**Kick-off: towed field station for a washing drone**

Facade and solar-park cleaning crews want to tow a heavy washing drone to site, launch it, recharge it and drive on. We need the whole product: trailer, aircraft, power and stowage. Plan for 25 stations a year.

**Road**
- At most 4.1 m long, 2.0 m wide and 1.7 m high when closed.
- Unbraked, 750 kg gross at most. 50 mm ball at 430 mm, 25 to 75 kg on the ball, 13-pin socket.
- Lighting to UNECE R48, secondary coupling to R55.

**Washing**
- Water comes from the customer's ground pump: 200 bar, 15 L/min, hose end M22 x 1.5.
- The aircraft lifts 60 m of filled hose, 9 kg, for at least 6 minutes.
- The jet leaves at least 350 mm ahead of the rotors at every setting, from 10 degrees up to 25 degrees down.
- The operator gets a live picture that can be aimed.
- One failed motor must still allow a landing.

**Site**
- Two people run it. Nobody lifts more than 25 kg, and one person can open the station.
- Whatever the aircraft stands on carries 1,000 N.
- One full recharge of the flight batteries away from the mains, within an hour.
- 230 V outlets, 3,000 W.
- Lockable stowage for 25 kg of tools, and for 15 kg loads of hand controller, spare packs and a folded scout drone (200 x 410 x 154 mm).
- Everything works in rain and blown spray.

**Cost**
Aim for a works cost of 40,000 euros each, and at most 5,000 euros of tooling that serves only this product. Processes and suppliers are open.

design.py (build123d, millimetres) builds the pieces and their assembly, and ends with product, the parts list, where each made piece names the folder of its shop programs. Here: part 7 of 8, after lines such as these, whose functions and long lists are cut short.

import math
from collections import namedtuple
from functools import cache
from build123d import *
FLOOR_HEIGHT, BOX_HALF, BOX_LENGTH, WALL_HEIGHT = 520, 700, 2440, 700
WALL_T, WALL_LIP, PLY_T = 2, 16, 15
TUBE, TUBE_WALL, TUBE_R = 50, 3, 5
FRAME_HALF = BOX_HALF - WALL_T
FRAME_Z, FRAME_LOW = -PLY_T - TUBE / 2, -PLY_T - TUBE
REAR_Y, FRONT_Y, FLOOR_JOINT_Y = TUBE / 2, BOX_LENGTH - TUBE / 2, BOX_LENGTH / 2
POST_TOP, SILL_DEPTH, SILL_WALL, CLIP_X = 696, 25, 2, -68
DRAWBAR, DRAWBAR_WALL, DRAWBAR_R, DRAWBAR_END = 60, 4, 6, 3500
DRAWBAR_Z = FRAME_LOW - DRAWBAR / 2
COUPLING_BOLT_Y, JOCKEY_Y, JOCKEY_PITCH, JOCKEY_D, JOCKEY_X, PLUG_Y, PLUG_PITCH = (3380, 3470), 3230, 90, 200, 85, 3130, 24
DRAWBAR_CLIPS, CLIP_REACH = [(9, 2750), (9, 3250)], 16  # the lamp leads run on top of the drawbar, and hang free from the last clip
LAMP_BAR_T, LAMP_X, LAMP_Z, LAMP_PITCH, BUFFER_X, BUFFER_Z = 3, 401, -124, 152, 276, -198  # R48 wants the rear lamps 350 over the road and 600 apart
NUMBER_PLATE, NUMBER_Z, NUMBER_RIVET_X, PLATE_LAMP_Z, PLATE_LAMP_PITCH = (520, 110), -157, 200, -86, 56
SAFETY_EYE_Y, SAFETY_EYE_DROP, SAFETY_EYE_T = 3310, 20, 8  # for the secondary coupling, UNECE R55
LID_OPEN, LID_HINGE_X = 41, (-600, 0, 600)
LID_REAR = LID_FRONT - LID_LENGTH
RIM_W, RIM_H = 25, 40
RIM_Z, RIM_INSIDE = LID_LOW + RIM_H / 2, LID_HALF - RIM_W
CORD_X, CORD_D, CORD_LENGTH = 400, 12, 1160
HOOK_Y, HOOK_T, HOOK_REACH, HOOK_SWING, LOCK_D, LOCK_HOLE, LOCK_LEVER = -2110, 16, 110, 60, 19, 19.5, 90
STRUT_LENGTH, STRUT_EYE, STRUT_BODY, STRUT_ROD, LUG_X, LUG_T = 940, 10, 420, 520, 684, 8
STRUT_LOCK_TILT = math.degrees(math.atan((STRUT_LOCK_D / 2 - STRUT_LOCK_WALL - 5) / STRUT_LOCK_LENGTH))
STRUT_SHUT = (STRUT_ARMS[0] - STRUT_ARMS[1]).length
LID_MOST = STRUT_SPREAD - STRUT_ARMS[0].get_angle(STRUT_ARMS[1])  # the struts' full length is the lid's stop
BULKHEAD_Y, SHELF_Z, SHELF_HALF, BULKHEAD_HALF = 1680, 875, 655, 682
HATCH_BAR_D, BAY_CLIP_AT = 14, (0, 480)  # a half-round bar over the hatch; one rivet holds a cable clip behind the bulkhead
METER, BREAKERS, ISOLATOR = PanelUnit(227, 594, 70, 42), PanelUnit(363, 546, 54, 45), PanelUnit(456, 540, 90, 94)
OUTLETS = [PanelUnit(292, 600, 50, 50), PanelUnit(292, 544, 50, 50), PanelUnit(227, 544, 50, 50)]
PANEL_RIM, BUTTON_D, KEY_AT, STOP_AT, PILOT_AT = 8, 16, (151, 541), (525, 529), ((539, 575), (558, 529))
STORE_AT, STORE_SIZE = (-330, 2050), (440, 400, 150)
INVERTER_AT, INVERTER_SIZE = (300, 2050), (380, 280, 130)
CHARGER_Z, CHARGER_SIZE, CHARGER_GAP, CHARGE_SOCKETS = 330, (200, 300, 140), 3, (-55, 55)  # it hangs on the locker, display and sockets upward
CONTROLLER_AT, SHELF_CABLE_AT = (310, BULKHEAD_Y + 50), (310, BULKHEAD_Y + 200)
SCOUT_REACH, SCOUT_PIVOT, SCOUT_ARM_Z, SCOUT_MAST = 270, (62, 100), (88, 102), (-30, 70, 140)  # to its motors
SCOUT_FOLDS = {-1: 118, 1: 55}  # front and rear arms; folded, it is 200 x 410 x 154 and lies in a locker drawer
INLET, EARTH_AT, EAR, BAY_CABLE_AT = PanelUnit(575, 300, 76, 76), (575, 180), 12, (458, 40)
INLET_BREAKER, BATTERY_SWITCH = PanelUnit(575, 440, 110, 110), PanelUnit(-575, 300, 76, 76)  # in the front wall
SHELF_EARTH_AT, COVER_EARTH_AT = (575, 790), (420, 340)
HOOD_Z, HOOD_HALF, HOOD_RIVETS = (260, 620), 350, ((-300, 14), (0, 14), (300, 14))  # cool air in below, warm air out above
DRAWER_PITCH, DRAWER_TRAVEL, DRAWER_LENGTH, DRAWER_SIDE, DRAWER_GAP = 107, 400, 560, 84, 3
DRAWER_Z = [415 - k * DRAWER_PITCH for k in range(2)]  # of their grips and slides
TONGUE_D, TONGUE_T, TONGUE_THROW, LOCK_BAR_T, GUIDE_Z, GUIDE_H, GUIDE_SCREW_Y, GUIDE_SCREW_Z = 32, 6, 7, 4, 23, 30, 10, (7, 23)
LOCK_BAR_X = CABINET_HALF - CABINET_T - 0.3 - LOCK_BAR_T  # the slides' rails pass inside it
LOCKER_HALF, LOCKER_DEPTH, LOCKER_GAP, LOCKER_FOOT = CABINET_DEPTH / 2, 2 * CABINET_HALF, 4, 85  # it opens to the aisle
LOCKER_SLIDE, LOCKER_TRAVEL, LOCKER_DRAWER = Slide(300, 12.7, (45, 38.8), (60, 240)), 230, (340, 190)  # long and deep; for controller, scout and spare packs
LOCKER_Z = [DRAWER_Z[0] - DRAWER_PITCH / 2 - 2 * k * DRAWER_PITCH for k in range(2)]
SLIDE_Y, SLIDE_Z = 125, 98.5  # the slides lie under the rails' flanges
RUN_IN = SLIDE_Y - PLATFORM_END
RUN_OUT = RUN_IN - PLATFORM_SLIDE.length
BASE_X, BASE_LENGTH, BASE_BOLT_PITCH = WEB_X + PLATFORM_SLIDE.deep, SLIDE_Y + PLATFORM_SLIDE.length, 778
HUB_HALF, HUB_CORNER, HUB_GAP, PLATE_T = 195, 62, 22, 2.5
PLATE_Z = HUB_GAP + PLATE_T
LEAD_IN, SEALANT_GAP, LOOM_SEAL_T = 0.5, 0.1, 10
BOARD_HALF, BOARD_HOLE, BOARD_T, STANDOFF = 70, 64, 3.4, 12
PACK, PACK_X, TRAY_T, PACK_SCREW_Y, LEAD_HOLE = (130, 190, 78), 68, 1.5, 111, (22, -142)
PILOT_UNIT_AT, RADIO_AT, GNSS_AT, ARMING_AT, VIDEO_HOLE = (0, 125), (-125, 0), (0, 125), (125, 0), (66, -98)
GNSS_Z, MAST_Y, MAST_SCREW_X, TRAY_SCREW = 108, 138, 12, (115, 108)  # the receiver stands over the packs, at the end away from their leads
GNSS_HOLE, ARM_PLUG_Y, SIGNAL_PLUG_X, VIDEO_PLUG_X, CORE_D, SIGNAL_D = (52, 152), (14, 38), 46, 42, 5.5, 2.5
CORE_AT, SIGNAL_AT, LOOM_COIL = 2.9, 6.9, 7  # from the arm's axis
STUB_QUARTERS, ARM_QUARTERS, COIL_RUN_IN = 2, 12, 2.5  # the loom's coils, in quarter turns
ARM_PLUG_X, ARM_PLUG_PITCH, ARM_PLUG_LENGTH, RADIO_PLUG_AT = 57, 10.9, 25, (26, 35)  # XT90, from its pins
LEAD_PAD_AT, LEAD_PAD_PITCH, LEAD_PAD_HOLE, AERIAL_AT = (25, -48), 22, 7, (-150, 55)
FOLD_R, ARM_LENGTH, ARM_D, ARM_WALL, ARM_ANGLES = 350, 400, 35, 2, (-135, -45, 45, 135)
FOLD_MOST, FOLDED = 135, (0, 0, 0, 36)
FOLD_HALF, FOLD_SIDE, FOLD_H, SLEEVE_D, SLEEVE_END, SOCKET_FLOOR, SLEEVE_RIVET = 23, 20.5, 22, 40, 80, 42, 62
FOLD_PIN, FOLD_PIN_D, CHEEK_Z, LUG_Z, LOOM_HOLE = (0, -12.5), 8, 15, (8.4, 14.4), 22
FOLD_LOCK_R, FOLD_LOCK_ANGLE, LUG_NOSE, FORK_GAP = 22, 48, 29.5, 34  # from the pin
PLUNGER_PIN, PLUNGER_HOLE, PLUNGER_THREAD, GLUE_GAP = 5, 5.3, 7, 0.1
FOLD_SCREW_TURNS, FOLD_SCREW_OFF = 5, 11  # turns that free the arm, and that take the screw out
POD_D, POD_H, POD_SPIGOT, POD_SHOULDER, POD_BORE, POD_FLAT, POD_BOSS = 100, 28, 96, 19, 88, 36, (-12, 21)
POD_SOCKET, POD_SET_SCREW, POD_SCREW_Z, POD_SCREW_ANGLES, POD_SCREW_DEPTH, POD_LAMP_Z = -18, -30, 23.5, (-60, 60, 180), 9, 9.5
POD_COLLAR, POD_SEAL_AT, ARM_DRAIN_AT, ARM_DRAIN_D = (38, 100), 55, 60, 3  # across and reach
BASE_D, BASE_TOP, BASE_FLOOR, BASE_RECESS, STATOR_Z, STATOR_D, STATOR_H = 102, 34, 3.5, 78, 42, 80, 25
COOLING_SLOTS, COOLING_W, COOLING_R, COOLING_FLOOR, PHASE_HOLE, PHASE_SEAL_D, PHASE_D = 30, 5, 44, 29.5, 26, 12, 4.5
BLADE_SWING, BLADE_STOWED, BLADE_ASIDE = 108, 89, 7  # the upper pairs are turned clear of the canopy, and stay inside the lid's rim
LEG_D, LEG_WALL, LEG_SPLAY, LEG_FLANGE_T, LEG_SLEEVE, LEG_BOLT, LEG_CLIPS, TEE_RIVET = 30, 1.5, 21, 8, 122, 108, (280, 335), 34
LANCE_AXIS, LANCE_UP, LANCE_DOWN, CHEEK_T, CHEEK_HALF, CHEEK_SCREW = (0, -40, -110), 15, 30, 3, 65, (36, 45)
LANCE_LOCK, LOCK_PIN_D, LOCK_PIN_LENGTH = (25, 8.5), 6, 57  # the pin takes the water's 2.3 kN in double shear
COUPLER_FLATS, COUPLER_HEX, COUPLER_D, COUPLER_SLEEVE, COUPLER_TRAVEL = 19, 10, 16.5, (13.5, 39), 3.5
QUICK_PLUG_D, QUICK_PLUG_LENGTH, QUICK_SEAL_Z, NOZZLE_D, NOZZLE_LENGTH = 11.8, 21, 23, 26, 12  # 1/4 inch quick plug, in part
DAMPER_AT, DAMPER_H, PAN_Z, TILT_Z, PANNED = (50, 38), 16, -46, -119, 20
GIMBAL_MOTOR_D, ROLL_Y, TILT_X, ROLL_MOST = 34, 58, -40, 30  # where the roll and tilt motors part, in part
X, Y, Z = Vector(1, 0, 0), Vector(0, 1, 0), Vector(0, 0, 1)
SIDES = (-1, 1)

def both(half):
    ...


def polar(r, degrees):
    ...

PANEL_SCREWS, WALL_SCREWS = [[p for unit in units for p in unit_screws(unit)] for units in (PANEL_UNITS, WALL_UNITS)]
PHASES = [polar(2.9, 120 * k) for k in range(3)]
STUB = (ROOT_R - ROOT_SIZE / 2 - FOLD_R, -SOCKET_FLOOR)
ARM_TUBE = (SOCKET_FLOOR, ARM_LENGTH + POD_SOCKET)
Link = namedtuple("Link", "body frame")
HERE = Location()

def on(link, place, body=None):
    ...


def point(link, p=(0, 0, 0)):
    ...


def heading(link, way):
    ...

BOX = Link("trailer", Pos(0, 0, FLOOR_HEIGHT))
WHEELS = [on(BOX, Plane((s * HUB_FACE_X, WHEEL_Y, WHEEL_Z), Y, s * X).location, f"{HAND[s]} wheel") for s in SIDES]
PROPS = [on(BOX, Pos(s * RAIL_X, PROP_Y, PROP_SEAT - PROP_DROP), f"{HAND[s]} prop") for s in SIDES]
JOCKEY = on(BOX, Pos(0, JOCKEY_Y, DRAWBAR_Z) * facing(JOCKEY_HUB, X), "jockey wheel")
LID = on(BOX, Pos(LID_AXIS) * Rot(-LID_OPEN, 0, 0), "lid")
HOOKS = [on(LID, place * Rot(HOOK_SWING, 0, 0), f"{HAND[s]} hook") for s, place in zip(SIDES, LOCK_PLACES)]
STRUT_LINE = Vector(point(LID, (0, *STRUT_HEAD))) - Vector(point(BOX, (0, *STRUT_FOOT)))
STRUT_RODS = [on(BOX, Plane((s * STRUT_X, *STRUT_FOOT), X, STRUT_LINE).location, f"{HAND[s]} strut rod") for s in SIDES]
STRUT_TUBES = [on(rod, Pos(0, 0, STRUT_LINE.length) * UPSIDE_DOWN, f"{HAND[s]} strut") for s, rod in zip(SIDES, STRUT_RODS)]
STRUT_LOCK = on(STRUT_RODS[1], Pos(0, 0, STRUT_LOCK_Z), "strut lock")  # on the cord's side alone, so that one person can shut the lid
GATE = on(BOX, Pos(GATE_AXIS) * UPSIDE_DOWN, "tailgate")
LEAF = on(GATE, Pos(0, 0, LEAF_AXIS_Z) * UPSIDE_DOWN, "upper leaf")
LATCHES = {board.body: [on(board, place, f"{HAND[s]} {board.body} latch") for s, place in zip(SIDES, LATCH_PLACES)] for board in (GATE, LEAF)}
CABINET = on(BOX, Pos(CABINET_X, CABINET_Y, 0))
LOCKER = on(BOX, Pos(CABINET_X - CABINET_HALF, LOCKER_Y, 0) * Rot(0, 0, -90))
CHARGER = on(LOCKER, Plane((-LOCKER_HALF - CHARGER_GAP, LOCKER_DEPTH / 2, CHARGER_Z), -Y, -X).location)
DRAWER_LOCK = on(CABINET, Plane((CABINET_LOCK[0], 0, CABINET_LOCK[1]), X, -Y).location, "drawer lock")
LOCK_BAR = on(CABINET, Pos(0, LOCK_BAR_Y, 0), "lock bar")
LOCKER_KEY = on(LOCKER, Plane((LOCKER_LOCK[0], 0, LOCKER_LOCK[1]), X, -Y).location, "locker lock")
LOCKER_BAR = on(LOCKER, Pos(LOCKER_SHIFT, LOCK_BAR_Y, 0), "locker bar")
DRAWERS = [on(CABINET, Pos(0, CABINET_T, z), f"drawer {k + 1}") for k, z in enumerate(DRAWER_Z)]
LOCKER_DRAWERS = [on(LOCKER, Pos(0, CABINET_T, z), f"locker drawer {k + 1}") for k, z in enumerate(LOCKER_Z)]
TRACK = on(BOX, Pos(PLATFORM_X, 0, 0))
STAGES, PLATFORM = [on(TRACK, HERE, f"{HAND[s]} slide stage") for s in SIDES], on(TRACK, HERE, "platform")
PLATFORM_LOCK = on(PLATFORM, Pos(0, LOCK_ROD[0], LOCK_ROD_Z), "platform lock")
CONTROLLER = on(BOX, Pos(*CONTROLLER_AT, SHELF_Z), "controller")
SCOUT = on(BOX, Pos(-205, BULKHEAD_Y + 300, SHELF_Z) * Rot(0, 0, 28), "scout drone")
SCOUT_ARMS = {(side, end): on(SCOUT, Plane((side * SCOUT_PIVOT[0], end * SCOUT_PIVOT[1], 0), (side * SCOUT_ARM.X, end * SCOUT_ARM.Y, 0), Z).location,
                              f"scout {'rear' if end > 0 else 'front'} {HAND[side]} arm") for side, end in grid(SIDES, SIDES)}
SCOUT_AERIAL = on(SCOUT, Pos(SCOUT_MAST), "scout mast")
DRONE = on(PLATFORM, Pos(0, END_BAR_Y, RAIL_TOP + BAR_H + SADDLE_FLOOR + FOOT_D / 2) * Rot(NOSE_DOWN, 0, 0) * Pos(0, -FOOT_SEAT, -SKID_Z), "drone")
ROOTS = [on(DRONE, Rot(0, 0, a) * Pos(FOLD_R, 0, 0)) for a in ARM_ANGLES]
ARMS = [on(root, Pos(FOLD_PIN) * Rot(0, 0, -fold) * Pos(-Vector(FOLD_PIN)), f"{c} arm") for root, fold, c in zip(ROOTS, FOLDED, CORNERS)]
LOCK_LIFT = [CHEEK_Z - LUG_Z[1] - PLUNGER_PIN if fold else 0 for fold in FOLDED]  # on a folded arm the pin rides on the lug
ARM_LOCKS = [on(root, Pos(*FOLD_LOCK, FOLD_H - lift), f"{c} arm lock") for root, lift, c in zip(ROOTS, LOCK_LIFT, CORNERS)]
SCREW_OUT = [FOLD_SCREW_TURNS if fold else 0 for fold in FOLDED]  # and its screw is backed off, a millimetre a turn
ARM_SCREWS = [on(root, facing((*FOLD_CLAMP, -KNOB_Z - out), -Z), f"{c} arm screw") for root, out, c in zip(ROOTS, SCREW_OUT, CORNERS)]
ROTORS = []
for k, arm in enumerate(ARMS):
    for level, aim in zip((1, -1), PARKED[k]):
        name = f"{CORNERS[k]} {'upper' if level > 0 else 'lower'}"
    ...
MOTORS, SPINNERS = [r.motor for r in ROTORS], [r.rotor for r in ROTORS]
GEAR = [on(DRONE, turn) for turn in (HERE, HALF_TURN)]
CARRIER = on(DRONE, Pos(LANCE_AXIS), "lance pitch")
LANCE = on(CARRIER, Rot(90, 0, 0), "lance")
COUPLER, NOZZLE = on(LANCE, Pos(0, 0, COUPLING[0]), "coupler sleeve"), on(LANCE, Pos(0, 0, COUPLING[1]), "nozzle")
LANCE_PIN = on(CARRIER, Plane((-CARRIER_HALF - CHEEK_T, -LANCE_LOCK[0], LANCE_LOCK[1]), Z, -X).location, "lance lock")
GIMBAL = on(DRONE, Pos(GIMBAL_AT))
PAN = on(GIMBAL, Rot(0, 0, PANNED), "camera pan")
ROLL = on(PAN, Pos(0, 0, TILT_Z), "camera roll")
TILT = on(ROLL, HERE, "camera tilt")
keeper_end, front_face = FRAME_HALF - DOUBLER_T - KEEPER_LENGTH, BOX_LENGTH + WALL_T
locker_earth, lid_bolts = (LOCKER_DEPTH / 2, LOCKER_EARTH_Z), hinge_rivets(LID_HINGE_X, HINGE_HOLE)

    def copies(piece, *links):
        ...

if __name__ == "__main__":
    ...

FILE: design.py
    def of(piece, *links):
        return [c.name for c in copies(piece, *links)]

    def pair(a, b, link_a, link_b):
        return [of(a, link_a)[0], of(b, link_b)[0]]

    # ---- Joins
    BOXES = {}

    def extent(c):
        box = BOXES.setdefault(c.piece, None) or c.part.bounding_box(optimal=False)
        BOXES[c.piece] = box
        corners = [tuple((c.place * Pos(x, y, z)).position) for x in (box.min.X, box.max.X) for y in (box.min.Y, box.max.Y) for z in (box.min.Z, box.max.Z)]
        return [(min(v), max(v)) for v in zip(*corners)]

    def joined(how, piece, *others):
        """Each copy of the piece with the copies of the others that it meets in its link."""
        return [[a.name, b.name, how] for a in copies(piece) for other in others for b in copies(other, a.link)
                if all(p[0] < q[1] + 0.2 and q[0] < p[1] + 0.2 for p, q in zip(extent(a), extent(b)))]

    joins = [
        *joined("weld", "Side rail", "Cross member", "Rear post", "Post", "Axle plate", "Prop pad", "Sill"), *joined("weld", "Post", "Top rail", "Post cap", "Strut plate"),  # MIG; seams that face a wall are chamfered and dressed flush
        *joined("weld", "Cross member", "Sill", "Drawbar", "Drawbar brace", "Lamp bar"), *joined("weld", "Drawbar", "Drawbar brace", "Safety eye"), *joined("weld", "Wall rail", "Rear post", "Post"),
        *joined("weld", "Long rim", "Front rim", "Rear rim", "Strut lug"), *joined("weld", "Leg flange", "Leg sleeve"),  # TIG
        *joined("weld", "Left platform rail", "End plate", "Tie plate", "Cross tube"), *joined("weld", "Right platform rail", "End plate", "Tie plate", "Cross tube"),
        *joined("weld", "Cabinet back", "Cabinet side"), *joined("weld", "Locker back", "Locker side"),  # spot welds
        *joined("glue", "Lid front", "Front rim"), *joined("glue", "Lid rear", "Rear rim", "Lid flap"), *joined("glue", "Lid skin", "Long trim", "Short trim"),  # polyurethane sealant
        *joined("glue", "Lid side", "Long rim"), *joined("glue", "Front wall", "Cross member"), *joined("glue", "Wall doubler", "Left wall", "Right wall"),  # the same
        *joined("glue", "Side rail", "Left wall", "Right wall"), *joined("glue", "Bay side", "Front floor"), *joined("glue", "Corner cover", "Lid skin", "Corner cap"),  # the same
        *[[name, panel, "glue"] for piece in ("Vent hood", "Vent baffle") for name, panel in zip(of(piece), ("Bay cover-1", "Front wall-1"))],  # the same
        *joined("glue", "Front wall", "Cover gasket"),  # contact adhesive
        *joined("glue", "Roof core", "Lid skin", "Roof liner"),  # polyurethane adhesive, under vacuum
        *[join for name in ("Gate", "Leaf") for join in joined("glue", f"{name} core", f"{name} board", f"{name} back") + joined("glue", f"{name} board", f"{name} back")],  # the same
        *joined("glue", "Long seal", "Long rim"), *joined("glue", "Short seal", "Front rim", "Rear rim"), *joined("glue", "Gate seal", "Gate board", "Leaf board"), *joined("glue", "Post seal", "Rear post"),
        *joined("glue", "Triangle", "Lamp bar"), *joined("glue", "Side marker", "Left wall", "Right wall"), *joined("glue", "Front wall", "Reflector"),
        *joined("glue", "Hatch bar", "Bulkhead"), *joined("glue", "End bumper", "End plate"),
        *joined("rests", "Blade holder", "Drawer"), *joined("rests", "Lashing strap", "Deep drawer"),  # for the road they go on the arms and the feet
        *joined("press", "Board standoff", "Bottom plate"), *joined("press", "Top plate", "Clinch nut", "Pack nut"),  # self-clinching
        *joined("press", "Bulkhead", "Unit nut", "Hatch nut"), *joined("press", "Front wall", "Unit nut", "Cover nut"),  # the same
        *joined("press", "Skirt insert", "Hub skirt"),  # knurled and melted in
        *joined("glue", "Bottom plate", "Flight controller", "Radio"), *joined("glue", "Top plate", "Canopy gasket"), *joined("glue", "Receiver mast", "Satellite receiver"),  # adhesive tape
        *joined("glue", "Battery pad", "Battery clamp"), *joined("glue", "Battery divider", "Battery tray"),  # the same
        *joined("glue", "Hub skirt", "Bottom plate", "Top plate"), *[[skirt, of("Root clamp")[(k + n) % 4], "glue"] for k, skirt in enumerate(of("Hub skirt")) for n in (1, 2)],  # neutral-curing (alkoxy) silicone sealant
        *joined("glue", "Root seal", "Root clamp"), *joined("glue", "Loom seal", "Stub tube", "Arm tube"), *joined("glue", "Phase seal", "Motor base"),  # the same
        *[pair("Pod", "Motor base", r.arm, r.motor) + ["glue"] for r in ROTORS], *joined("glue", "Pod collar", "Arm tube", "Pod"),  # the same
        *joined("clamp", "Root clamp", "Stub tube"), *joined("glue", "Stub tube", "Fold fork"), *joined("glue", "Arm tube", "Fold tongue", "Pod"),  # epoxy
        *joined("press", "Fold bush", "Fold tongue"), *joined("glue", "Fold guard", "Fold fork"), *joined("glue", "Loom liner", "Fold tongue"), *joined("glue", "Pod", "Speed controller", "Pod lamp"),
        *joined("glue", "Fold seat", "Fold tongue"),  # retaining compound
        *joined("glue", "Skid", "Skid tee", "Skid foot"), *joined("glue", "Leg", "Leg clip", "Bar collar", "Hose hook"),  # epoxy
        *joined("solder", "Lance pipe", "Lance plug"),  # silver-brazed with a torch
        *joined("glue", "Lance tube", "Lance plug", "Lance sleeve"), *joined("glue", "Lance bush", "Lance sleeve"),
    ]

    # ---- Joints; each is named after the body that it moves
    def joint(kind, link, parent, axis, span=None, at=(0, 0, 0), **more):
        return {"name": link.body, "type": kind, "on": parent.body, "moves": link.body, "at": point(link, at), "axis": heading(link, axis), **({"range": list(span)} if span else {}), **more}

    def blade_piece(r):
        return "Anticlockwise blade" if r.hand > 0 else "Clockwise blade"

    HALF_TRAVEL = (RUN_OUT / 2, RUN_IN / 2)
    blades_folded, blades_spread = {}, {b.body: -lag for r in ROTORS for b, lag in zip(r.blades, r.lags)}
    for r in ROTORS:  # the hub stands across the arm, and both blades point back along it
        turn = (180 - r.parked) % 180 - 90
        way = 1 if (r.parked + turn) % 360 == 90 else -1
        blades_folded.update({r.rotor.body: turn - BLADE_ASIDE * (r.level > 0), r.blades[0].body: way * BLADE_STOWED - r.lags[0], r.blades[1].body: -way * BLADE_STOWED - r.lags[1]})
    unlocked = {lock.body: PLUNGER_PIN + lift for lock, lift in zip(ARM_LOCKS, LOCK_LIFT)}
    arms_folded = {arm.body: FOLD_MOST - fold for arm, fold in zip(ARMS, FOLDED)}
    locked, arms_open = dict(zip(unlocked, LOCK_LIFT)), {arm.body: -fold for arm, fold in zip(ARMS, FOLDED)}
    screwed_in, backed_off, taken_out = [{screw.body: 360 * (turns - out) for screw, out in zip(ARM_SCREWS, SCREW_OUT)} for turns in (0, FOLD_SCREW_TURNS, FOLD_SCREW_OFF)]
    packed = {**blades_folded, **backed_off, **locked, **arms_folded, PLATFORM_LOCK.body: 90}
    stages_in = {stage.body: HALF_TRAVEL[1] for stage in STAGES}
    rolled_out, rolled_in = [dict.fromkeys((*stages_in, PLATFORM.body), end) for end in HALF_TRAVEL]
    stowed, lid_up = {**packed, **rolled_in}, {LID.body: LID_MOST - LID_OPEN}
    joints = [
        *[joint("hinge", wheel, BOX, Z) for wheel in WHEELS + [JOCKEY]],
        *[joint("hinge", prop, BOX, X, (0, 90), holds_by=[bracket, of("Prop leg", prop)[0]]) for prop, bracket in zip(PROPS, of("Prop bracket"))],
        joint("hinge", LID, BOX, -X, (-LID_OPEN, LID_MOST - LID_OPEN), after=stowed, holds_by=pair("Strut rod", "Strut tube", STRUT_RODS[0], STRUT_TUBES[0])),
        *[joint("hinge", rod, BOX, X) for rod in STRUT_RODS],
        *[joint("slide", tube, rod, -Z, (STRUT_SHUT - STRUT_LINE.length, STRUT_LENGTH - STRUT_LINE.length), after=stowed) for rod, tube in zip(STRUT_RODS, STRUT_TUBES)],
        joint("hinge", STRUT_LOCK, STRUT_RODS[1], X, (0, STRUT_LOCK_TILT), after=lid_up, holds_by=["Strut rod-2", "Strut lock-1"]),
        *[joint("hinge", hook, LID, -X, (0, HOOK_SWING), holds_by=[lock, of("Lock spindle", hook)[0]]) for hook, lock in zip(HOOKS, of("Lid lock"))],
        # Four hinges brake the gate's 22 N m with 20, so it can't fall; the leaf's two give way at 6, so a pull on the top edge folds the leaf first.
        joint("hinge", GATE, BOX, -X, (0, 180), after=stowed, holds_by=["Gate hinge-1", "Gate hinge leaf-1"]),
        joint("hinge", LEAF, GATE, -X, (0, 180), after={**stowed, GATE.body: 180}, holds_by=["Leaf magnet-1", "Leaf strike-1"]),
        *[joint("hinge", latch, board, Z, (0, 90), holds_by=[housing, of("Latch spindle", latch)[0]])
          for board in (GATE, LEAF) for latch, housing in zip(LATCHES[board.body], of("Gate latch", board))],
        *[joint("slide", drawer, BOX, -Y, (0, DRAWER_TRAVEL)) for drawer in DRAWERS],
        *[joint("slide", drawer, BOX, -Y, (0, LOCKER_TRAVEL)) for drawer in LOCKER_DRAWERS],
        joint("hinge", DRAWER_LOCK, BOX, Z, (0, 90), holds_by=["Cabinet lock-1", "Lock barrel-1"]),  # it locks both drawers
        joint("slide", LOCK_BAR, BOX, -Z, at=(LOCK_BAR_X + LOCK_BAR_T / 2, LOCK_BAR_T / 2, DRAWER_Z[1])),
        joint("hinge", LOCKER_KEY, BOX, Z, (0, 90), holds_by=["Cabinet lock-2", "Lock barrel-2"]),  # it locks the locker's two
        joint("slide", LOCKER_BAR, BOX, -Z, at=(LOCK_BAR_X + LOCK_BAR_T / 2, LOCK_BAR_T / 2, LOCKER_Z[0])),
        *[joint("slide", stage, BOX, Y, HALF_TRAVEL, at=(side * (BASE_X - 7), SLIDE_Y, SLIDE_Z), after=packed) for side, stage in zip(SIDES, STAGES)],
        joint("slide", PLATFORM, STAGES[1], Y, HALF_TRAVEL, at=(BASE_X - 7, -RUN_IN / 4, SLIDE_Z), after={**packed, **stages_in}),
        joint("hinge", PLATFORM_LOCK, PLATFORM, Y, (0, 90), holds_by=["Lock wave washer-1", "End plate-1"]),  # the fingers' weight turns it shut
        *[joint("slide", thing, BOX, Z, (0, 1900), loose=True) | {"axis": heading(BOX, (side, -1, 0.1))} for side, thing in zip(SIDES, (SCOUT, CONTROLLER))],
        *[joint("hinge", arm, SCOUT, side * Z, (0, SCOUT_FOLDS[end]), at=(0, 0, sum(SCOUT_ARM_Z) / 2), holds_by=pair("Scout drone", "Scout arm", SCOUT, arm)) for (side, end), arm in SCOUT_ARMS.items()],
        joint("hinge", SCOUT_AERIAL, SCOUT, X, (0, 90), holds_by=["Scout drone-1", "Scout mast-1"]),

        # It takes off with the platform locked fully out; it lands on open ground, and two people lift it back into its saddles.
        joint("slide", DRONE, PLATFORM, Z, (0, 900), after=rolled_out, lifts_off=True, comes_out=True),
        *[joint("slide", lock, DRONE, Z, (locked[lock.body], unlocked[lock.body]), after=arms_open) for lock in ARM_LOCKS],
        *[joint("screw", screw, DRONE, Z, (screwed_in[screw.body], taken_out[screw.body]), pitch=1, after=arms_open, comes_out=True) for screw in ARM_SCREWS],
        *[joint("hinge", arm, DRONE, -Z, (-fold, FOLD_MOST - fold), at=(*FOLD_PIN, 0), after={**blades_folded, **backed_off, **unlocked},
                holds_by=pair("Plunger pin", "Fold tongue", lock, arm) if fold else pair("Fold screw", "Fold seat", screw, arm))
          for arm, lock, screw, fold in zip(ARMS, ARM_LOCKS, ARM_SCREWS, FOLDED)],
        *[joint("hinge", r.rotor, r.arm, Z, at=(0, 0, STATOR_Z + STATOR_H / 2), after={**rolled_out, ARMS[3].body: -FOLDED[3]}) for r in ROTORS],
        *[joint("hinge", b, r.rotor, Z, (-BLADE_SWING - lag, BLADE_SWING - lag), holds_by=[washer, of(blade_piece(r), b)[0]])
          for r in ROTORS for b, lag, washer in zip(r.blades, r.lags, of("Blade spring", r.rotor)[::-1])],
        joint("hinge", CARRIER, DRONE, X, (-LANCE_UP, LANCE_DOWN), after={LANCE.body: 0, LANCE_PIN.body: 0}, holds_by=["Pitch washer-2", "Lance cheek-1"]),
        joint("slide", LANCE_PIN, CARRIER, Z, (0, LOCK_PIN_LENGTH + 5), loose=True),  # its balls hold it until its button is pressed
        joint("slide", LANCE, CARRIER, Z, (0, 1150), loose=True, after={LANCE_PIN.body: LOCK_PIN_LENGTH + 5}),  # it comes off for the road
        joint("slide", COUPLER, LANCE, -Z, (0, COUPLER_TRAVEL), holds_by=["Coupler body-1", "Coupler sleeve-1"]),
        joint("slide", NOZZLE, LANCE, Z, (0, QUICK_PLUG_LENGTH + 5), loose=True, after={COUPLER.body: COUPLER_TRAVEL}),  # the coupler's balls hold it until the sleeve is pulled back
        joint("hinge", PAN, DRONE, Z, (-150 - PANNED, 150 - PANNED), at=(0, 0, PAN_Z)),
        joint("hinge", ROLL, PAN, Y, both(ROLL_MOST), at=(0, ROLL_Y, 0)),
        joint("hinge", TILT, ROLL, X, (-25, 90), at=(TILT_X, 0, 0)),
    ]

    # ---- Order of assembly. Screws in metal get threadlocker, but for those of covers, batteries, canopy, earth leads and the fold screws; these last carry a nylon patch
    def put(link, *names, way=Z, travel=120, only=slice(None)):
        """A step for each piece: its copies in that link come from one way."""
        return [{"put": of(name, link)[only], "from": heading(link, way), "travel": travel} for name in names]

    def inward(link, name, axis, travel=120, way=1):
        """A left and a right copy, each from its own side."""
        return [{"put": [c.name for c in copies(name, link) if sum(extent(c)["XYZ".index(axis)]) * s > 0], "from": heading(link, {"X": X, "Y": Y, "Z": Z}[axis] * s * way), "travel": travel} for s in SIDES]

    def drive(link, *names, way=1, travel=None, only=slice(None)):
        """Each copy comes in along its own z."""
        steps = []
        for name in names:
            ways = {}
            for c in copies(name, link)[only]:
                ways.setdefault(tuple(round(v, 5) for v in heading(on(link, c.place), Z * way)), []).append(c)
            steps += [{"put": [c.name for c in cs], "from": list(w), "travel": travel or round(cs[0].part.bounding_box().size.Z + 6)} for w, cs in ways.items()]
        return steps

    def round_corner(steps, travel, *then):
        """Steps whose way out turns aside after their first move."""
        return [{"put": step["put"], "path": [[travel * v for v in step["from"]], *then]} for step in steps]

    def together(names, link, way, travel):
        return [{"put": names, "from": heading(link, way), "travel": travel}]

    def group(name, steps, link, way=Z, travel=200):
        return [{"group": name, "steps": steps}, *together(["@" + name], link, way, travel)]

    def one_by_one(steps):
        return [{**step, "put": [name]} for step in steps for name in step["put"]]

    def tilted_in(floor, back):
        """A floor panel is wider than the gap between the wall rails."""
        return {"put": [floor], "turn": {"at": point(BOX, (-FRAME_HALF, 0, PLY_T)), "axis": [0, -1, 0], "angle": 15}, "path": [[18, 0, 0], *[[0, -back, 0]] * (back > 0), [0, 0, 800]]}

    def earthed(k):
        return drive(BOX, "Earth stud", "Earth washer", "Earth nut", only=slice(k, k + 1))

    def vented(k):
        one, rivets_of_one = slice(k, k + 1), slice(k * len(HOOD_RIVETS), (k + 1) * len(HOOD_RIVETS))
        return [*put(BOX, "Vent baffle", way=-Y, only=one), *drive(BOX, "Baffle rivet", only=rivets_of_one), *put(BOX, "Vent hood", way=Y, only=one), *drive(BOX, "Hood rivet", only=rivets_of_one)]

    in_wall, in_bulkhead = slice(len(PANEL_SCREWS), None), slice(len(PANEL_SCREWS))
    chassis = [
        *put(BOX, "Cross member"), *inward(BOX, "Side rail", "X"), *put(BOX, "Rear post", "Post", "Top rail", "Post cap"), *put(BOX, "Sill", way=-Y), *put(BOX, "Strut plate", way=-Y),
        *put(BOX, "Wall rail"), *put(BOX, "Drawbar", "Safety eye", "Drawbar brace", "Axle plate", "Prop pad", "Lamp bar", way=-Z)]
    running_gear = [
        *drive(BOX, "Cable clip", "Clip rivet", "Drawbar rivet"), *together(of("Axle") + of("Wheel hub"), BOX, -Z, 200), *drive(BOX, "Axle bolt", "Axle nut"),
        *[s for prop, bracket in zip(PROPS, of("Prop bracket")) for s in together([bracket, *of("Prop leg", prop)], BOX, -Z, 60)], *drive(BOX, "Prop screw"),
        *drive(BOX, "Coupling sleeve", "Jockey sleeve", "Base sleeve"), *put(BOX, "Tow coupling"), *drive(BOX, "Coupling bolt"), *round_corner(drive(BOX, "Coupling nut"), 30, [120, 0, 0]),
        *together(["Jockey leg-1", "Jockey wheel-1"], BOX, X, 120), *drive(BOX, "Jockey bolt", "Jockey nut"),
        *drive(BOX, "Trailer plug", "Plug rivet")]
    box_body = [
        tilted_in("Front floor-1", 300), tilted_in("Rear floor-1", 0), *drive(BOX, "Floor screw"), *put(BOX, "Left wall", way=-X), *put(BOX, "Right wall", way=X),
        *group("front wall", [*put(BOX, "Front wall"), *drive(BOX, "Cover nut"), *drive(BOX, "Unit nut", only=in_wall), *earthed(0), *vented(1),
                              *put(BOX, "Reflector", "Cover gasket", "Cover spacer", way=Y)], BOX, Y, 120),
        *drive(BOX, "Wall rivet", "Wall rail rivet", "Mudguard"), *round_corner(drive(BOX, "Mudguard bolt"), 100, [0, 0, 800]), *inward(BOX, "Side marker", "X"),
        *[{"put": step["put"], "path": [[40 * v for v in step["from"]], [0, 0, -90], [200 * v for v in step["from"]]]} for step in drive(BOX, "Mudguard washer", "Mudguard nut")],
        *[s for wheel in WHEELS for s in together(of("Wheel rim", wheel) + of("Tyre", wheel), wheel, Z, 260) + drive(wheel, "Wheel nut", travel=30)],  # the nuts are drawn up to 90 N m
        *put(BOX, "Storage battery", "Inverter", travel=760), *drive(BOX, "Bay bolt", "Bay nut"),
        *drive(BOX, "Earth washer", only=slice(4, 5)), *drive(BOX, "Chassis earth screw"), *put(BOX, "Mains inlet", "Inlet breaker", "Battery switch", way=Y), *drive(BOX, "Panel screw", only=in_wall)]
    lid = [
        *group("lid", [
            *put(LID, "Long rim", "Front rim", "Rear rim", "Strut lug"), *put(LID, "Lashing ring", way=Y), *drive(LID, "Cord rivet"),
            *inward(LID, "Lid side", "X"), *put(LID, "Lug spacer"), *drive(LID, "Lug screw"), *put(LID, "Lid front", way=Y), *put(LID, "Lid rear", way=-Y), *put(LID, "Roof liner", "Roof core", "Lid skin", "Long trim", "Short trim"),
            *put(LID, "Corner cap", "Corner cover", travel=300), *drive(LID, "Lid rivet", "Lid knob"), *round_corner(drive(LID, "Knob screw"), 100, [0, 0, -400]),
            *put(LID, "Long seal", "Short seal", "Lid flap", way=-Z),
            *[s for side, hook, lock in zip(SIDES, HOOKS, of("Lid lock")) for s in together([lock, *of("Lock spindle", hook)], LID, side * X, 50)], *drive(LID, "Lock nut", travel=20),
            *[s for side, hook in zip(SIDES, HOOKS) for s in put(hook, "Lid hook", way=-side * X, travel=30) + drive(hook, "Hook washer", "Hook screw")],
            *together(of("Lid hinge") + of("Lid hinge leaf"), LID, Y, 50), *drive(LID, "Rim sleeve"), *put(LID, "Hinge backer", way=-Y), *drive(LID, "Lid hinge bolt", "Lid hinge nut")], BOX, Y + Z, 600),
        *drive(BOX, "Wall hinge rivet"), *drive(BOX, "Strut bush", travel=100), *drive(LID, "Strut bush"),
        *together(["Strut rod-1", "Strut tube-1"], BOX, X, 60), *together(["Strut rod-2", "Strut tube-2", "Strut lock-1"], BOX, -X, 60),
        *drive(BOX, "Strut washer", "Strut screw", travel=100), *drive(LID, "Strut washer", "Strut screw")]
    bay = [
        *[{"put": [name], "path": [[-10 * side, 0, 0], [0, -2600, 0]]} for side, name in zip(SIDES, of("Bay side"))], *drive(BOX, "Bay side rivet", "Well plug", travel=100),
        *group("shelf", [*put(BOX, "Shelf"), *earthed(2)], BOX, -Y, 2500), *drive(BOX, "Top rail rivet"), *drive(BOX, "Shelf grommet", travel=60),
        {"group": "bulkhead", "steps": [*put(BOX, "Bulkhead"), *drive(BOX, "Hatch nut"), *drive(BOX, "Unit nut", only=in_bulkhead), *earthed(1), *put(BOX, "Breakers", "Bay clip", way=Y),
                                        *put(BOX, "Meter", "Main isolator", "Lashing ring", "Hatch", "Hatch frame", "Hatch bar", "Bulkhead grommet", way=-Y), *one_by_one(put(BOX, "Outlet", way=-Y)),
                                        *drive(BOX, "Breaker screw", "Ring rivet", "Bay clip rivet", "Hatch screw", "Key switch", "Stop button", "Pilot lamp"), *drive(BOX, "Panel screw", only=in_bulkhead), *drive(BOX, "Panel nut", travel=40)]},
        {"put": ["@bulkhead"], "path": [[0, -80, 0], [0, 0, 200], [0, -1120, 0], [0, 0, 560], [0, -600, 0]]},
        *drive(BOX, "Bulkhead rivet", "Shelf rivet"),
        *group("bay cover", [*put(BOX, "Bay cover"), *earthed(3), *vented(0)], BOX, Y, 120), *drive(BOX, "Cover screw")]

    def drawer_steps(link, tray, front, rail, travel):
        return group(link.body, [*put(link, tray), *put(link, front, "Grip", way=-Y), *inward(link, rail, "X"), *drive(link, "Grip screw", "Drawer screw"),
                                 *put(link, *[name for name in ("Blade holder", "Lashing strap") if of(name, link)], travel=200)], link, -Y, travel)

    cabinets = [
        *group("locker", [*put(LOCKER, "Locker back"), *inward(LOCKER, "Locker side", "X"), *put(LOCKER, "Locker slide", way=-Y, travel=380),
                          *drive(LOCKER, "Drawer screw", "Locker earth stud", "Locker earth washer", "Locker earth nut", "Charger bolt", "Charger spacer"),
                          *put(CHARGER, "Charger"), *drive(CHARGER, "Charger nut"),
                          *round_corner(put(LOCKER_BAR, "Locker bar", way=-X), 40, [0, 0, 400]), *put(LOCKER, "Bar guide", way=-X, travel=60), *drive(LOCKER, "Guide screw")], BOX, Z, 760),
        *group("cabinet", [*put(CABINET, "Cabinet back"), *inward(CABINET, "Cabinet side", "X"), *put(CABINET, "Drawer slide", way=-Y, travel=620), *drive(CABINET, "Drawer screw"),
                           *put(CABINET, "Cabinet top"), *drive(CABINET, "Cabinet rivet"), *together(["Cabinet lock-1", "Lock barrel-1"], CABINET, -Y, 40), *drive(CABINET, "Lock nut", travel=40),
                           *round_corner(put(LOCK_BAR, "Lock bar", way=-X), 14, [0, 100, 0], [0, 0, -600]),
                           *put(DRAWER_LOCK, "Lock tongue", way=-Z, travel=30), *drive(DRAWER_LOCK, "Hook washer", "Hook screw"),
                           *put(CABINET, "Bar guide", way=-X, travel=60), *drive(CABINET, "Guide screw")], BOX, Z, 760),
        *drive(BOX, "Cabinet screw", travel=760),
        {"group": "locker top", "steps": [*put(LOCKER, "Locker top"), *together(["Cabinet lock-2", "Lock barrel-2"], LOCKER, -Y, 40), *drive(LOCKER, "Lock nut", travel=40),
                                          *put(LOCKER_KEY, "Lock tongue", way=-Z, travel=30), *drive(LOCKER_KEY, "Hook washer", "Hook screw")]},
        {"put": ["@locker top"], "path": [[-30, 0, 0], [0, 0, 300]]}, *drive(LOCKER, "Cabinet rivet", travel=300),
        *drive(BOX, "Wall doubler", "Keeper bush", "Keeper washer", "Keeper bolt", "Keeper nut", travel=100), *put(BOX, "Lance clip", "Lance cup", travel=760), *drive(BOX, "Stowage screw", travel=760),
        *drawer_steps(DRAWERS[0], "Drawer", "Drawer front", "Drawer slide rail", 650), *drawer_steps(DRAWERS[1], "Deep drawer", "Deep front", "Drawer slide rail", 650),
        *[s for d in LOCKER_DRAWERS for s in drawer_steps(d, "Locker drawer", "Locker front", "Locker slide rail", 450)]]

    def board(link, name):
        caps = [f"{hand} {name.lower()} cap" for hand in ("Left", "Right")]
        return [*put(link, f"{name} board"), *put(link, f"{name} core", "Latch spacer", f"{name} back", *caps, way=Y), *drive(link, "Cap rivet"), *put(link, "Gate seal", way=-Z),
                *[s for latch, housing in zip(LATCHES[link.body], of("Gate latch", link)) for s in together([housing, *of("Latch spindle", latch)], link, -Y, 50)], *drive(link, "Latch nut", travel=25)]

    tailgate = [
        *round_corner(put(BOX, "Plate lamp", way=-Z), 30, [0, -120, 0]), *put(BOX, "Rear lamp", "Plate holder", "Triangle", "Post seal", way=-Y), *drive(BOX, "Lamp screw", "Holder rivet", "Gate buffer", "Buffer nut"),
        *group("tailgate", [*board(GATE, "Gate"), *drive(GATE, "Leaf magnet", "Magnet rivet"),
                            *[s for hinge in ("Gate hinge", "Middle hinge") for s in together(of(hinge) + of(f"{hinge} leaf"), GATE, -Y, 50)], *drive(GATE, "Gate rivet"),
                            *group("upper leaf", board(LEAF, "Leaf") + drive(LEAF, "Leaf strike", "Strike rivet"), GATE, -Y, 100), *drive(LEAF, "Gate rivet")], BOX, -Y, 200),
        *drive(BOX, "Sill rivet")]
    track = [
        {"group": "slide bases", "steps": [*put(TRACK, "Left slide base", "Right slide base"), *inward(TRACK, "Outer slide", "X", 60, -1), *drive(TRACK, "Slide screw")]},
        {"put": ["@slide bases"], "path": [[0, 0, 60], [0, -40, 0], [0, 0, 700]]},
        *drive(BOX, "Base bolt"), *drive(BOX, "Base nut", travel=200), *put(TRACK, "Keeper"), *drive(TRACK, "Keeper screw")]
    platform = [
        *[s for stage in STAGES for s in put(stage, "Middle slide", way=-Y, travel=1000)],
        *group("platform", [
            *put(PLATFORM, "End plate"), *put(PLATFORM, "Left platform rail", "Right platform rail", "Tie plate", "Cross tube"), *inward(PLATFORM, "Inner slide", "X"), *drive(PLATFORM, "Slide screw"),
            *put(PLATFORM, "Rod guide", way=-Z), *drive(PLATFORM, "Rod guide screw", "Lock stop", "Lock stop nut"), *put(PLATFORM_LOCK, "Set collar"),
            *put(PLATFORM_LOCK, "Lock rod", way=-Y, travel=1500), *put(PLATFORM_LOCK, "Lock wave washer", way=-Y, travel=30),
            *put(PLATFORM_LOCK, "Lock finger", way=-Y, travel=30, only=slice(1)), *drive(PLATFORM_LOCK, "Finger screw", only=slice(1)), *drive(PLATFORM_LOCK, "Collar screw"),
            *put(PLATFORM, "Pull handle", "End bumper", way=-Y), *drive(PLATFORM, "Handle screw"), *put(PLATFORM, "Runner", "Runner sleeve", "Deck", "Bar sleeve", "Skid bar", "Left saddle", "Right saddle"),
            *drive(PLATFORM, "End bar bolt", "Bar bolt", "Deck bolt", "Deck nut", "Saddle bolt", "Saddle sleeve", "Saddle nut")], BOX, -Y, 1100),
        *put(PLATFORM_LOCK, "Lock finger", way=Y, travel=30, only=slice(1, 2)), *drive(PLATFORM_LOCK, "Finger screw", travel=120, only=slice(1, 2))]

    def motor(r):
        return [*group(r.rotor.body + " motor", [
            *put(r.motor, "Motor base", "Phase seal"), *together(pair("Motor stator", "Motor bell", r.motor, r.rotor), r.motor, Z, 20), *drive(r.motor, "Motor foot screw"),
            *put(r.rotor, "Rotor hub"), *drive(r.rotor, "Rotor hub screw"), *put(r.rotor, "Blade sleeve"),
            *[s for b in r.blades for s in put(b, blade_piece(r), travel=60)], *put(r.rotor, "Blade spring", "Rotor strap"), *drive(r.rotor, "Blade bolt")], r.motor, Z, 60),
            *drive(r.motor, "Motor screw")]

    def arm_steps(root, arm, lock, screw):
        outer = [*put(arm, "Fold tongue"), *inward(arm, "Fold bush", "Z", 20), *drive(arm, "Fold seat", travel=20), *put(arm, "Loom liner", "Arm tube", "Loom seal", way=X, travel=60),
                 *put(arm, "Pod collar", "Pod", way=X, travel=90), *drive(arm, "Arm rivet", "Pod set screw"), *put(arm, "Speed controller"),
                 *put(arm, "Pod lamp", way=X), *[s for r in ROTORS if r.arm is arm for s in motor(r)]]
        return group(arm.body + " complete", [
            *put(root, "Fold fork"), *put(root, "Fold guard", way=X, travel=70), *put(root, "Stub tube", way=-X, travel=60), *drive(root, "Arm rivet"), *put(root, "Loom seal", "Root seal", "Root clamp", way=-X, travel=70), *drive(root, "Root set screw", "Root screw"),
            *group(arm.body, outer, arm, X, 70),
            *drive(root, "Fold pin"), *drive(screw, "Fold screw"),
            *together(of("Plunger", root) + of("Plunger pin", lock), root, Z, 25)], root, Z, 60)

    def gear_steps(k, side):
        down, fittings = -Z.rotate(Axis.Y, -LEG_SPLAY), [name for name in ("Bar collar", "Leg clip", "Hose hook", "Skid tee") if of(name, side)]
        return group(f"landing gear {k + 1}", [
            *put(side, "Leg flange"), *put(side, "Leg sleeve", "Leg", way=down, travel=160), *drive(side, "Leg bolt", "Leg nut"), *put(side, *fittings, way=down, travel=360),
            *drive(side, "Leg rivet"), *put(side, "Skid", way=Y, travel=620), *inward(side, "Skid foot", "Y")], side, X, 60)

    drone = group("drone", [
        *put(DRONE, "Bottom plate", "Camera grommet"), *put(DRONE, "Board standoff", way=-Z, travel=20), *put(DRONE, "Lance cheek", "Bar gusset", way=-Z), *drive(DRONE, "Cheek screw", "Cheek nut", "Gusset screw", "Gusset nut", "Aerial", "Aerial nut", "Arming switch"), *drive(DRONE, "Panel nut", travel=40),
        *put(CARRIER, "Lance carrier", way=-Z), *drive(CARRIER, "Pitch washer"), *drive(CARRIER, "Pitch spring", only=slice(4)), *drive(CARRIER, "Pitch spring", way=-1, only=slice(4, 8)),
        *drive(CARRIER, "Pitch sleeve", "Pitch screw"), *together(["Port seal-1", "Port seal lip-1"], CARRIER, -Z, 20), *drive(CARRIER, "Hose swivel"),
        *put(GIMBAL, "Gimbal hanger", "Damper plate", way=-Z), *drive(GIMBAL, "Hanger screw", "Hanger nut"),
        *group("gimbal", [*together(["Gimbal base-1", "Gimbal yoke-1", "Gimbal arm-1", "Gimbal camera-1"], GIMBAL, -Z, 50), *put(GIMBAL, "Damper", travel=30)], GIMBAL, -Z, 60), *drive(GIMBAL, "Damper screw"),
        *put(DRONE, "Power board", "Flight controller", "Radio", "Hub skirt"), *drive(DRONE, "Board screw", "Skirt insert"),
        *[s for links in zip(ROOTS, ARMS, ARM_LOCKS, ARM_SCREWS) for s in arm_steps(*links)],
        *group("top plate", [*put(DRONE, "Top plate", "Canopy gasket", "Battery lead grommet", "Receiver grommet"), *drive(DRONE, "Clinch nut", "Pack nut"),
                             *put(DRONE, "Battery tray"), *drive(DRONE, "Tray screw"), *put(DRONE, "Receiver mast", "Satellite receiver"), *drive(DRONE, "Mast screw")], DRONE),
        *group("landing gear", [*put(DRONE, "Cross bar"), *[s for k, side in enumerate(GEAR) for s in gear_steps(k, side)], *drive(DRONE, "Cross bar bolt"), *drive(DRONE, "Cross bar nut", only=slice(2))], DRONE, -Z, 200),
        *drive(DRONE, "Hub bolt", "Gusset bolt"), *drive(DRONE, "Cross bar nut", only=slice(2, 4)),
        *put(DRONE, "Battery divider", "Flight battery"), *group("battery clamps", put(DRONE, "Battery pad", "Battery clamp"), DRONE), *drive(DRONE, "Battery screw"),
        *group("canopy", [*put(DRONE, "Canopy"), *inward(DRONE, "Canopy catch", "Y"), *drive(DRONE, "Catch rivet")], DRONE), *drive(DRONE, "Thumb screw"),
        *group("lance", [*put(LANCE, "Lance plug", "Lance pipe"), *put(LANCE, "Lance tube", "Lance sleeve", "Lance bush", travel=1400), *put(LANCE, "Pipe seal"),
                         *together(["Coupler body-1", "Coupler sleeve-1", "Coupler seal-1"], LANCE, Z, 20), *put(NOZZLE, "Nozzle", travel=40), *put(LANCE, "Lance O-ring", way=-Z, travel=15)], LANCE, Z, 120),
        *drive(LANCE_PIN, "Lance pin")], DRONE, Z, 700)
    loose = [*together(of("Controller") + of("Controller screen") + of("Controller stop"), BOX, -Y + Z * 0.2, 500),
             *together(of("Scout drone") + of("Scout arm") + of("Scout blade") + of("Scout mast"), BOX, -Y + Z * 0.2, 700)]

    # Drone, 44.4 V from two packs, 145 A in hover, 200 A with the full hose, 345 A rated, 600 A for seconds: QS8 plugs -> leads of 25 mm2,
    #   soldered into the power board -> eight XT90 plugs (45 A, 90 A for seconds) and pairs of 6 mm2 cores, each with a signal pair ->
    #   80 A speed controllers (43 A rated, 76 A at the peak) -> three phases of 4 mm2 to each motor; each speed controller feeds one pod lamp at 5 V.
    # Drone, 12 V A, 2 A, from a fused, current-limited converter of its own on the power board: flight controller, and the radio
    #   on a socket and a 1 A fuse of its own; a signal lead joins the two.
    # Drone, 12 V B, 2 A, from a second one: the flight controller's spare input, and the gimbal behind a 1 A fuse of its own.
    #   The flight controller gives the satellite receiver 5 V and drives the speed controllers through the board; the arming switch and the
    #   hand controller's stop take their signal away. It reads charge, current and heat of each pack over a CAN lead and the bus voltage from
    #   the board's divider, warns at 30 % and lands at 15 %. The camera's video goes to the radio on an Ethernet lead.
    # Trailer, 230 V 16 A: inlet -> 30 mA inlet breaker -> main isolator, poles 1 and 2 -> inverter-charger -> main isolator, poles 3 and 4 ->
    #   breakers -> three outlets and the pack charger. Chassis, front wall, bay cover, shelf, bulkhead and locker each have an earth lead
    #   and a stud of their own, on bare metal under a serrated washer.
    # Trailer, 51.2 V 80 A, on leads of 25 mm2: storage battery <-> battery switch <-> inverter-charger; meter and pilot lamps read it; key switch, stop button and
    #   the isolator's auxiliary contact break its enable line; its 12 V 2 A outlet charges the hand controller.
    # Road lamps and plate lamp, 12 V 1 A: from the 13-pin plug through its free loop and along the drawbar.
    def cable(d, finish, *runs):
        """Each run is a link and its points, each point with the way that the cable heads there."""
        return {"d": d, "finish": finish, "through": [[link.body, point(link, p), heading(link, way)] for link, *points in runs for p, way in points]}

    RUBBER, EARTH, PLUG_Z, POD = "black rubber", "#9ab52a plastic", STANDOFF - PLATE_Z + BOARD_T + 4.5, ARM_LENGTH

    def coiled(start, end, quarters, y, z):
        """Slack for the fold: inside a tube the loom lies in open coils, which the folding arm draws out."""
        step = (end - start) / (quarters + 2 * COIL_RUN_IN)
        coil = [(Vector(start + step * (COIL_RUN_IN + k), y, z) + (0, *polar(LOOM_COIL, 90 * k)), Vector(step, *polar(LOOM_COIL * math.pi / 2, 90 * k + 90))) for k in range(quarters + 1)]
        return [((start, y, z), X), *coil, ((end, y, z), X)]

    def loom(r):
        """The two cores and the signal pair of one motor."""
        k = ARMS.index(r.arm)
        sx, sy = [math.copysign(1, v) for v in polar(1, ARM_ANGLES[k])]
        row = sy * ARM_PLUG_Y[r.level * sx * sy > 0]
        cores = [(CORE_D, finish, r.level * CORE_AT, s * CORE_AT, [((sx * (ARM_PLUG_X + ARM_PLUG_LENGTH), row + s * ARM_PLUG_PITCH / 2, PLUG_Z), sx * X)]) for s, finish in zip(SIDES, (RUBBER, "red rubber"))]
        signal = (SIGNAL_D, "white plastic", 0, r.level * SIGNAL_AT, [((sx * SIGNAL_PLUG_X, row, PLUG_Z + 2.5), Z), ((sx * BOARD_HALF, row, PLUG_Z + 16), sx * X)])
        return [cable(d, finish, (DRONE, *start), (ROOTS[k], ((STUB[0] - 15, y, z), X), *coiled(STUB[0] + LOOM_SEAL_T + 5, -SOCKET_FLOOR - 5, STUB_QUARTERS, y, z), ((-FORK_GAP, y, z), X)),
                      (r.arm, ((FOLD_HALF, y, z), X), *coiled(ARM_TUBE[0] + 5, POD - POD_SEAL_AT - 5, ARM_QUARTERS, y, z), ((POD + POD_BOSS[0], y, z), X)), (r.motor, ((12, POD_FLAT - 13, r.level * z), X + Y * 2)))
                for d, finish, y, z, start in (*cores, signal)]

    def gauge_lead(side):
        x, y = side * LEAD_HOLE[0], LEAD_HOLE[1] + 8
        return cable(3, "white plastic", (DRONE, ((x, -PACK[1] / 2, 58), -Y), ((x, y, 36), -Z), ((x, y, 22), -Z), ((side * 50, y + 12, 12), side * X), ((side * 80, -70, 16), Y),
                                          ((side * 80, 50, 16), Y), ((side * 30, FC_Y - 22, -4), Y)))

    def pack_lead(side, shift, finish):
        x, y, pad_x = side * LEAD_HOLE[0] + 5 * shift, LEAD_HOLE[1], side * LEAD_PAD_AT[0] + shift * LEAD_PAD_PITCH / 2
        return cable(10, finish, (DRONE, ((x, -PACK[1] / 2, 78), -Y), ((x, y, 36), -Z), ((x, y, 20), -Z), ((pad_x, y + 30, -8), Y),
                                 ((pad_x, LEAD_PAD_AT[1] - 24, 14), Y), ((pad_x, LEAD_PAD_AT[1], STANDOFF - PLATE_Z + BOARD_T), -Z)))

    def behind(unit, depth, dx=0, dz=0, way=1):
        return (unit[0] + dx, BULKHEAD_Y + depth, unit[1] + dz), way * Y

    def onto_inverter(dx, dy):
        return (INVERTER_AT[0] + dx, INVERTER_AT[1] + dy, INVERTER_SIZE[2]), -Z

    def behind_wall(unit, depth, dx=0, dz=0, way=-1):
        return (unit[0] + dx, front_face - depth, unit[1] + dz), way * Y

    def lamp_lead(side):
        """From the last clip a loop of 650 hangs free: the plug reaches 380 beyond the ball."""
        aside, z, over, (clip_x, near), (_, last) = 3.5 * side, FRAME_LOW - 3.2, FRAME_LOW + 3.2, *DRAWBAR_CLIPS
        x, top = CLIP_X + CLIP_REACH + aside, clip_x - CLIP_REACH + aside
        loop = [((CLIP_X + CLIP_REACH - aside, PLUG_Y + 70, DRAWBAR_Z + 40), Y), ((-135 - aside, last + 110, z - 70), Y - Z), ((-105, last + 210 + aside, z - 150), X),
                ((-65 + aside, last + 140, z - 35), Z - Y), ((top - 12, last + 55, over + 5), X * 0.5 - Y)]
        return cable(6, RUBBER, (BOX, *loop, ((top, last + 8, over), -Y), ((top, near - 8, over), -Y), ((x, BOX_LENGTH + 150, over + 4), -Y), ((x, BOX_LENGTH + 30, z), -Y), ((x, 400, z), -Y),
                                 ((side * LAMP_X / 2, 190, z - 20), side * X), ((side * LAMP_X, 110, LAMP_Z), -Y), ((side * LAMP_X, TUBE, LAMP_Z), -Y)))

    cord_top = (CORD_X, LID_REAR + RIM_W + 7, RIM_Z + 28)  # knotted to its eye
    PLUMB, FC_X, FC_Y, FC_Z = on(Link(LID.body, HERE), Pos(*point(LID, cord_top))), 47, PILOT_UNIT_AT[1], -HUB_GAP + 12
    store_side, inverter_side = STORE_AT[0] + STORE_SIZE[0] / 2, INVERTER_AT[0] - INVERTER_SIZE[0] / 2
    eye, socket_z = (0, SAFETY_EYE_Y, FRAME_LOW - DRAWBAR - SAFETY_EYE_DROP - 4), CHARGER_SIZE[2] - 38
    cables = [
        cable(CORD_D, "#e2483c plastic", (LID, (cord_top, Y - Z * 0.5)), (PLUMB, ((0, 8, -70), -Z), ((-8, 8, -CORD_LENGTH / 2), -Z), ((-10, 8, -CORD_LENGTH), -Z))),
        *[pack_lead(side, shift, finish) for side in SIDES for shift, finish in ((-side, "red rubber"), (side, RUBBER))],
        *[lead for r in ROTORS for lead in loom(r)],
        *[gauge_lead(side) for side in SIDES],
        *[cable(PHASE_D, RUBBER, (m, ((16 + 1.5 * x, POD_FLAT - 13, -12 - 1.5 * y), Z - Y), ((PHASE_HOLE + x, y, POD_H - 4), Z), ((PHASE_HOLE + x, y, STATOR_Z - 4), Z))) for m in MOTORS for x, y in PHASES],
        *[cable(2, RUBBER, (m, ((21, POD_FLAT - 9, POD_LAMP_Z), X), ((36, 12, POD_LAMP_Z), -Y), ((POD_BORE / 2, 0, POD_LAMP_Z), X), ((POD_D / 2, 0, POD_LAMP_Z), X))) for m in MOTORS],
        cable(6, RUBBER, (DRONE, ((0, BOARD_HALF, PLUG_Z), Y), ((0, FC_Y - 22, FC_Z), Y))),
        cable(4, RUBBER, (DRONE, ((-FC_X, FC_Y - 10, -17), -X), ((-105, 80, -17), -X - Y), ((RADIO_AT[0], 35, -17), -Y))),
        cable(3, "red rubber", (DRONE, ((*RADIO_PLUG_AT, PLUG_Z + 2.5), Z), ((8, 25, 15), -X), ((-60, 25, 10), -X), ((-88, 25, -2), -X - Z), ((RADIO_AT[0] + 23, 22, -14), -X))),
        cable(2, RUBBER, (DRONE, ((RADIO_AT[0] - 14, 35, -13), Y), ((AERIAL_AT[0] + 2, AERIAL_AT[1] - 2, -14), Y - X))),
        cable(3, RUBBER, (DRONE, ((FC_X, FC_Y - 12, -4), X), ((95, 75, 13), X - Y), ((ARMING_AT[0], BUTTON_D / 2, 3), -Y))),

        cable(3, RUBBER, (DRONE, ((FC_X - 8, FC_Y + 8, 2), Z), ((*GNSS_HOLE, HUB_GAP - 4), Z), ((*GNSS_HOLE, PLATE_Z + 10), Z), ((44, GNSS_AT[1] + 5, GNSS_Z - 12), Z), ((28, GNSS_AT[1], GNSS_Z + 5), -X))),
        cable(7, "#2a62c8 plastic", (DRONE, ((VIDEO_PLUG_X, -BOARD_HALF, PLUG_Z), -Y), ((VIDEO_HOLE[0] + 2, VIDEO_HOLE[1], -PLATE_Z), -Z), ((92, -75, -120), -Z)), (GIMBAL, ((14, 58, 0), -Z), ((8, 24, -26), -Y))),
        cable(4, RUBBER, (DRONE, ((RADIO_AT[0], -35, -15), -Y), ((-80, VIDEO_HOLE[1] - 2, -18.5), X), ((15, VIDEO_HOLE[1] - 2, -18.5), X), ((48, VIDEO_HOLE[1], -7), X),
                          ((VIDEO_HOLE[0] - 3.8, VIDEO_HOLE[1], -PLATE_Z), -Z), ((86, -75, -120), -Z)), (GIMBAL, ((6, 58, 0), -Z), ((-2, 24, -26), -Y))),
        cable(11, RUBBER, (BOX, behind_wall(INLET, 40), ((INLET.x, front_face - 120, INLET.z + 58), Z), behind_wall(INLET_BREAKER, 60, 0, -22, 1))),
        cable(11, RUBBER, (BOX, behind_wall(INLET_BREAKER, 60, 0, 22), behind(ISOLATOR, 70, 18, 20, -1))),
        cable(11, RUBBER, (BOX, behind(ISOLATOR, 70, 18, -20), onto_inverter(150, -60))),
        cable(11, RUBBER, (BOX, behind(ISOLATOR, 70, -18, -20), onto_inverter(64, -60))),
        cable(11, RUBBER, (BOX, behind(ISOLATOR, 70, -18, 20), ((ISOLATOR.x - 48, BULKHEAD_Y + 125, ISOLATOR.z + 26), -X), behind(BREAKERS, 60, 8, 30, -1))),
        *[cable(4, EARTH, (BOX, behind_wall(INLET, 40, dx, dz), *run)) for dx, dz, *run in (
            (-18, -18, ((EARTH_AT[0] - 10, front_face - 80, EARTH_AT[1] + 50), -Z), behind_wall(EARTH_AT, 16, way=1)),
            (18, -18, behind(EARTH_AT, 16, way=-1)),
            (-24, -8, ((COVER_EARTH_AT[0] + 60, front_face - 100, COVER_EARTH_AT[1] - 130), -X), behind_wall(COVER_EARTH_AT, 12, way=1)),  # long enough to lay the cover aside
            (24, -8, ((615, front_face - 130, 420), Z), ((EARTH_AT[0], FRONT_Y, WALL_HEIGHT - TUBE - 4), Z)),
            (24, 2, ((625, front_face - 150, 520), Z), behind_wall(SHELF_EARTH_AT, TUBE + 18, way=1)))],
        cable(4, EARTH, (LOCKER, ((-LOCKER_HALF - 40, locker_earth[0], CHARGER_Z - CHARGER_SIZE[1] / 2), -Z), ((-LOCKER_HALF - 10.5, *locker_earth), X))),
        *[cable(12, RUBBER, (CHARGER, ((x, CHARGER_SIZE[1] / 2 + 6, socket_z), Y), ((x, CHARGER_SIZE[1] / 2 + 6, socket_z + 72), -Y), ((x, -CHARGER_Z + 30, socket_z + 72), -Y))) for x in CHARGE_SOCKETS],  # to the packs
        *[cable(9, RUBBER, (BOX, behind(BREAKERS, 60, -16, dz), (((BREAKERS.x + unit.x) / 2 - 8, BULKHEAD_Y + reach, (BREAKERS.z + dz + unit.z) / 2), -X), behind(unit, 35, way=-1)))
          for unit, dz, reach in zip(OUTLETS, (14, 0, -14), (100, 90, 140))],
        cable(11, RUBBER, (BOX, behind(BREAKERS, 60, 14, -28), ((540, BULKHEAD_Y + 170, 300), -Z), behind(BAY_CABLE_AT, 40, way=-1), behind(BAY_CABLE_AT, -20, way=-1)),
              (CHARGER, ((0, -CHARGER_SIZE[1] / 2, socket_z), Y))),
        cable(12, RUBBER, (BOX, ((store_side, STORE_AT[1] - 30, 90), X), ((inverter_side, INVERTER_AT[1] - 30, 90), X))),
        cable(12, "red rubber", (BOX, behind_wall(BATTERY_SWITCH, 55, -14), ((STORE_AT[0] - 195, STORE_AT[1] + 150, STORE_SIZE[2]), -Z))),
        cable(12, "red rubber", (BOX, behind_wall(BATTERY_SWITCH, 55, 14), ((STORE_AT[0], front_face - 140, 240), X), ((inverter_side, INVERTER_AT[1] + 30, 90), X))),
        *[cable(4, RUBBER, (BOX, behind(unit, depth), onto_inverter(dx, dy)))
          for unit, depth, dx, dy in ((METER, 40, -106, -60), (ISOLATOR, 70, 106, -60), (STOP_AT, 32, 170, -20), (PILOT_AT[0], 32, 170, 20), (PILOT_AT[1], 32, 170, 60))],
        cable(4, RUBBER, (BOX, behind(KEY_AT, 32), *[((BAY_CLIP_AT[0] + CLIP_REACH, BULKHEAD_Y + WALL_T + 3.2, BAY_CLIP_AT[1] + z), -Z) for z in (8, -8)], onto_inverter(-150, -60))),
        cable(4, RUBBER, (BOX, ((CONTROLLER_AT[0], CONTROLLER_AT[1] + 70, SHELF_Z + 40), Y), ((*SHELF_CABLE_AT, SHELF_Z), -Z), onto_inverter(-21, -60))),
        *[lamp_lead(side) for side in SIDES],
        cable(3, RUBBER, (BOX, ((LAMP_X - 5, TUBE, LAMP_Z), Y), ((LAMP_X - 60, TUBE + 35, LAMP_Z + 20), -X), ((60, TUBE + 35, PLATE_LAMP_Z - 10), -X), ((0, TUBE, PLATE_LAMP_Z), -Y))),
        cable(5, "zinc steel", (BOX, (eye, X), ((70, eye[1] + 160, eye[2] - 110), Y - Z * 0.4), ((0, eye[1] + 380, eye[2] - 150), -X),  # the secondary coupling, a steel loop for the tow ball
                                ((-70, eye[1] + 160, eye[2] - 110), Z * 0.4 - Y), (eye, X))),
    ]
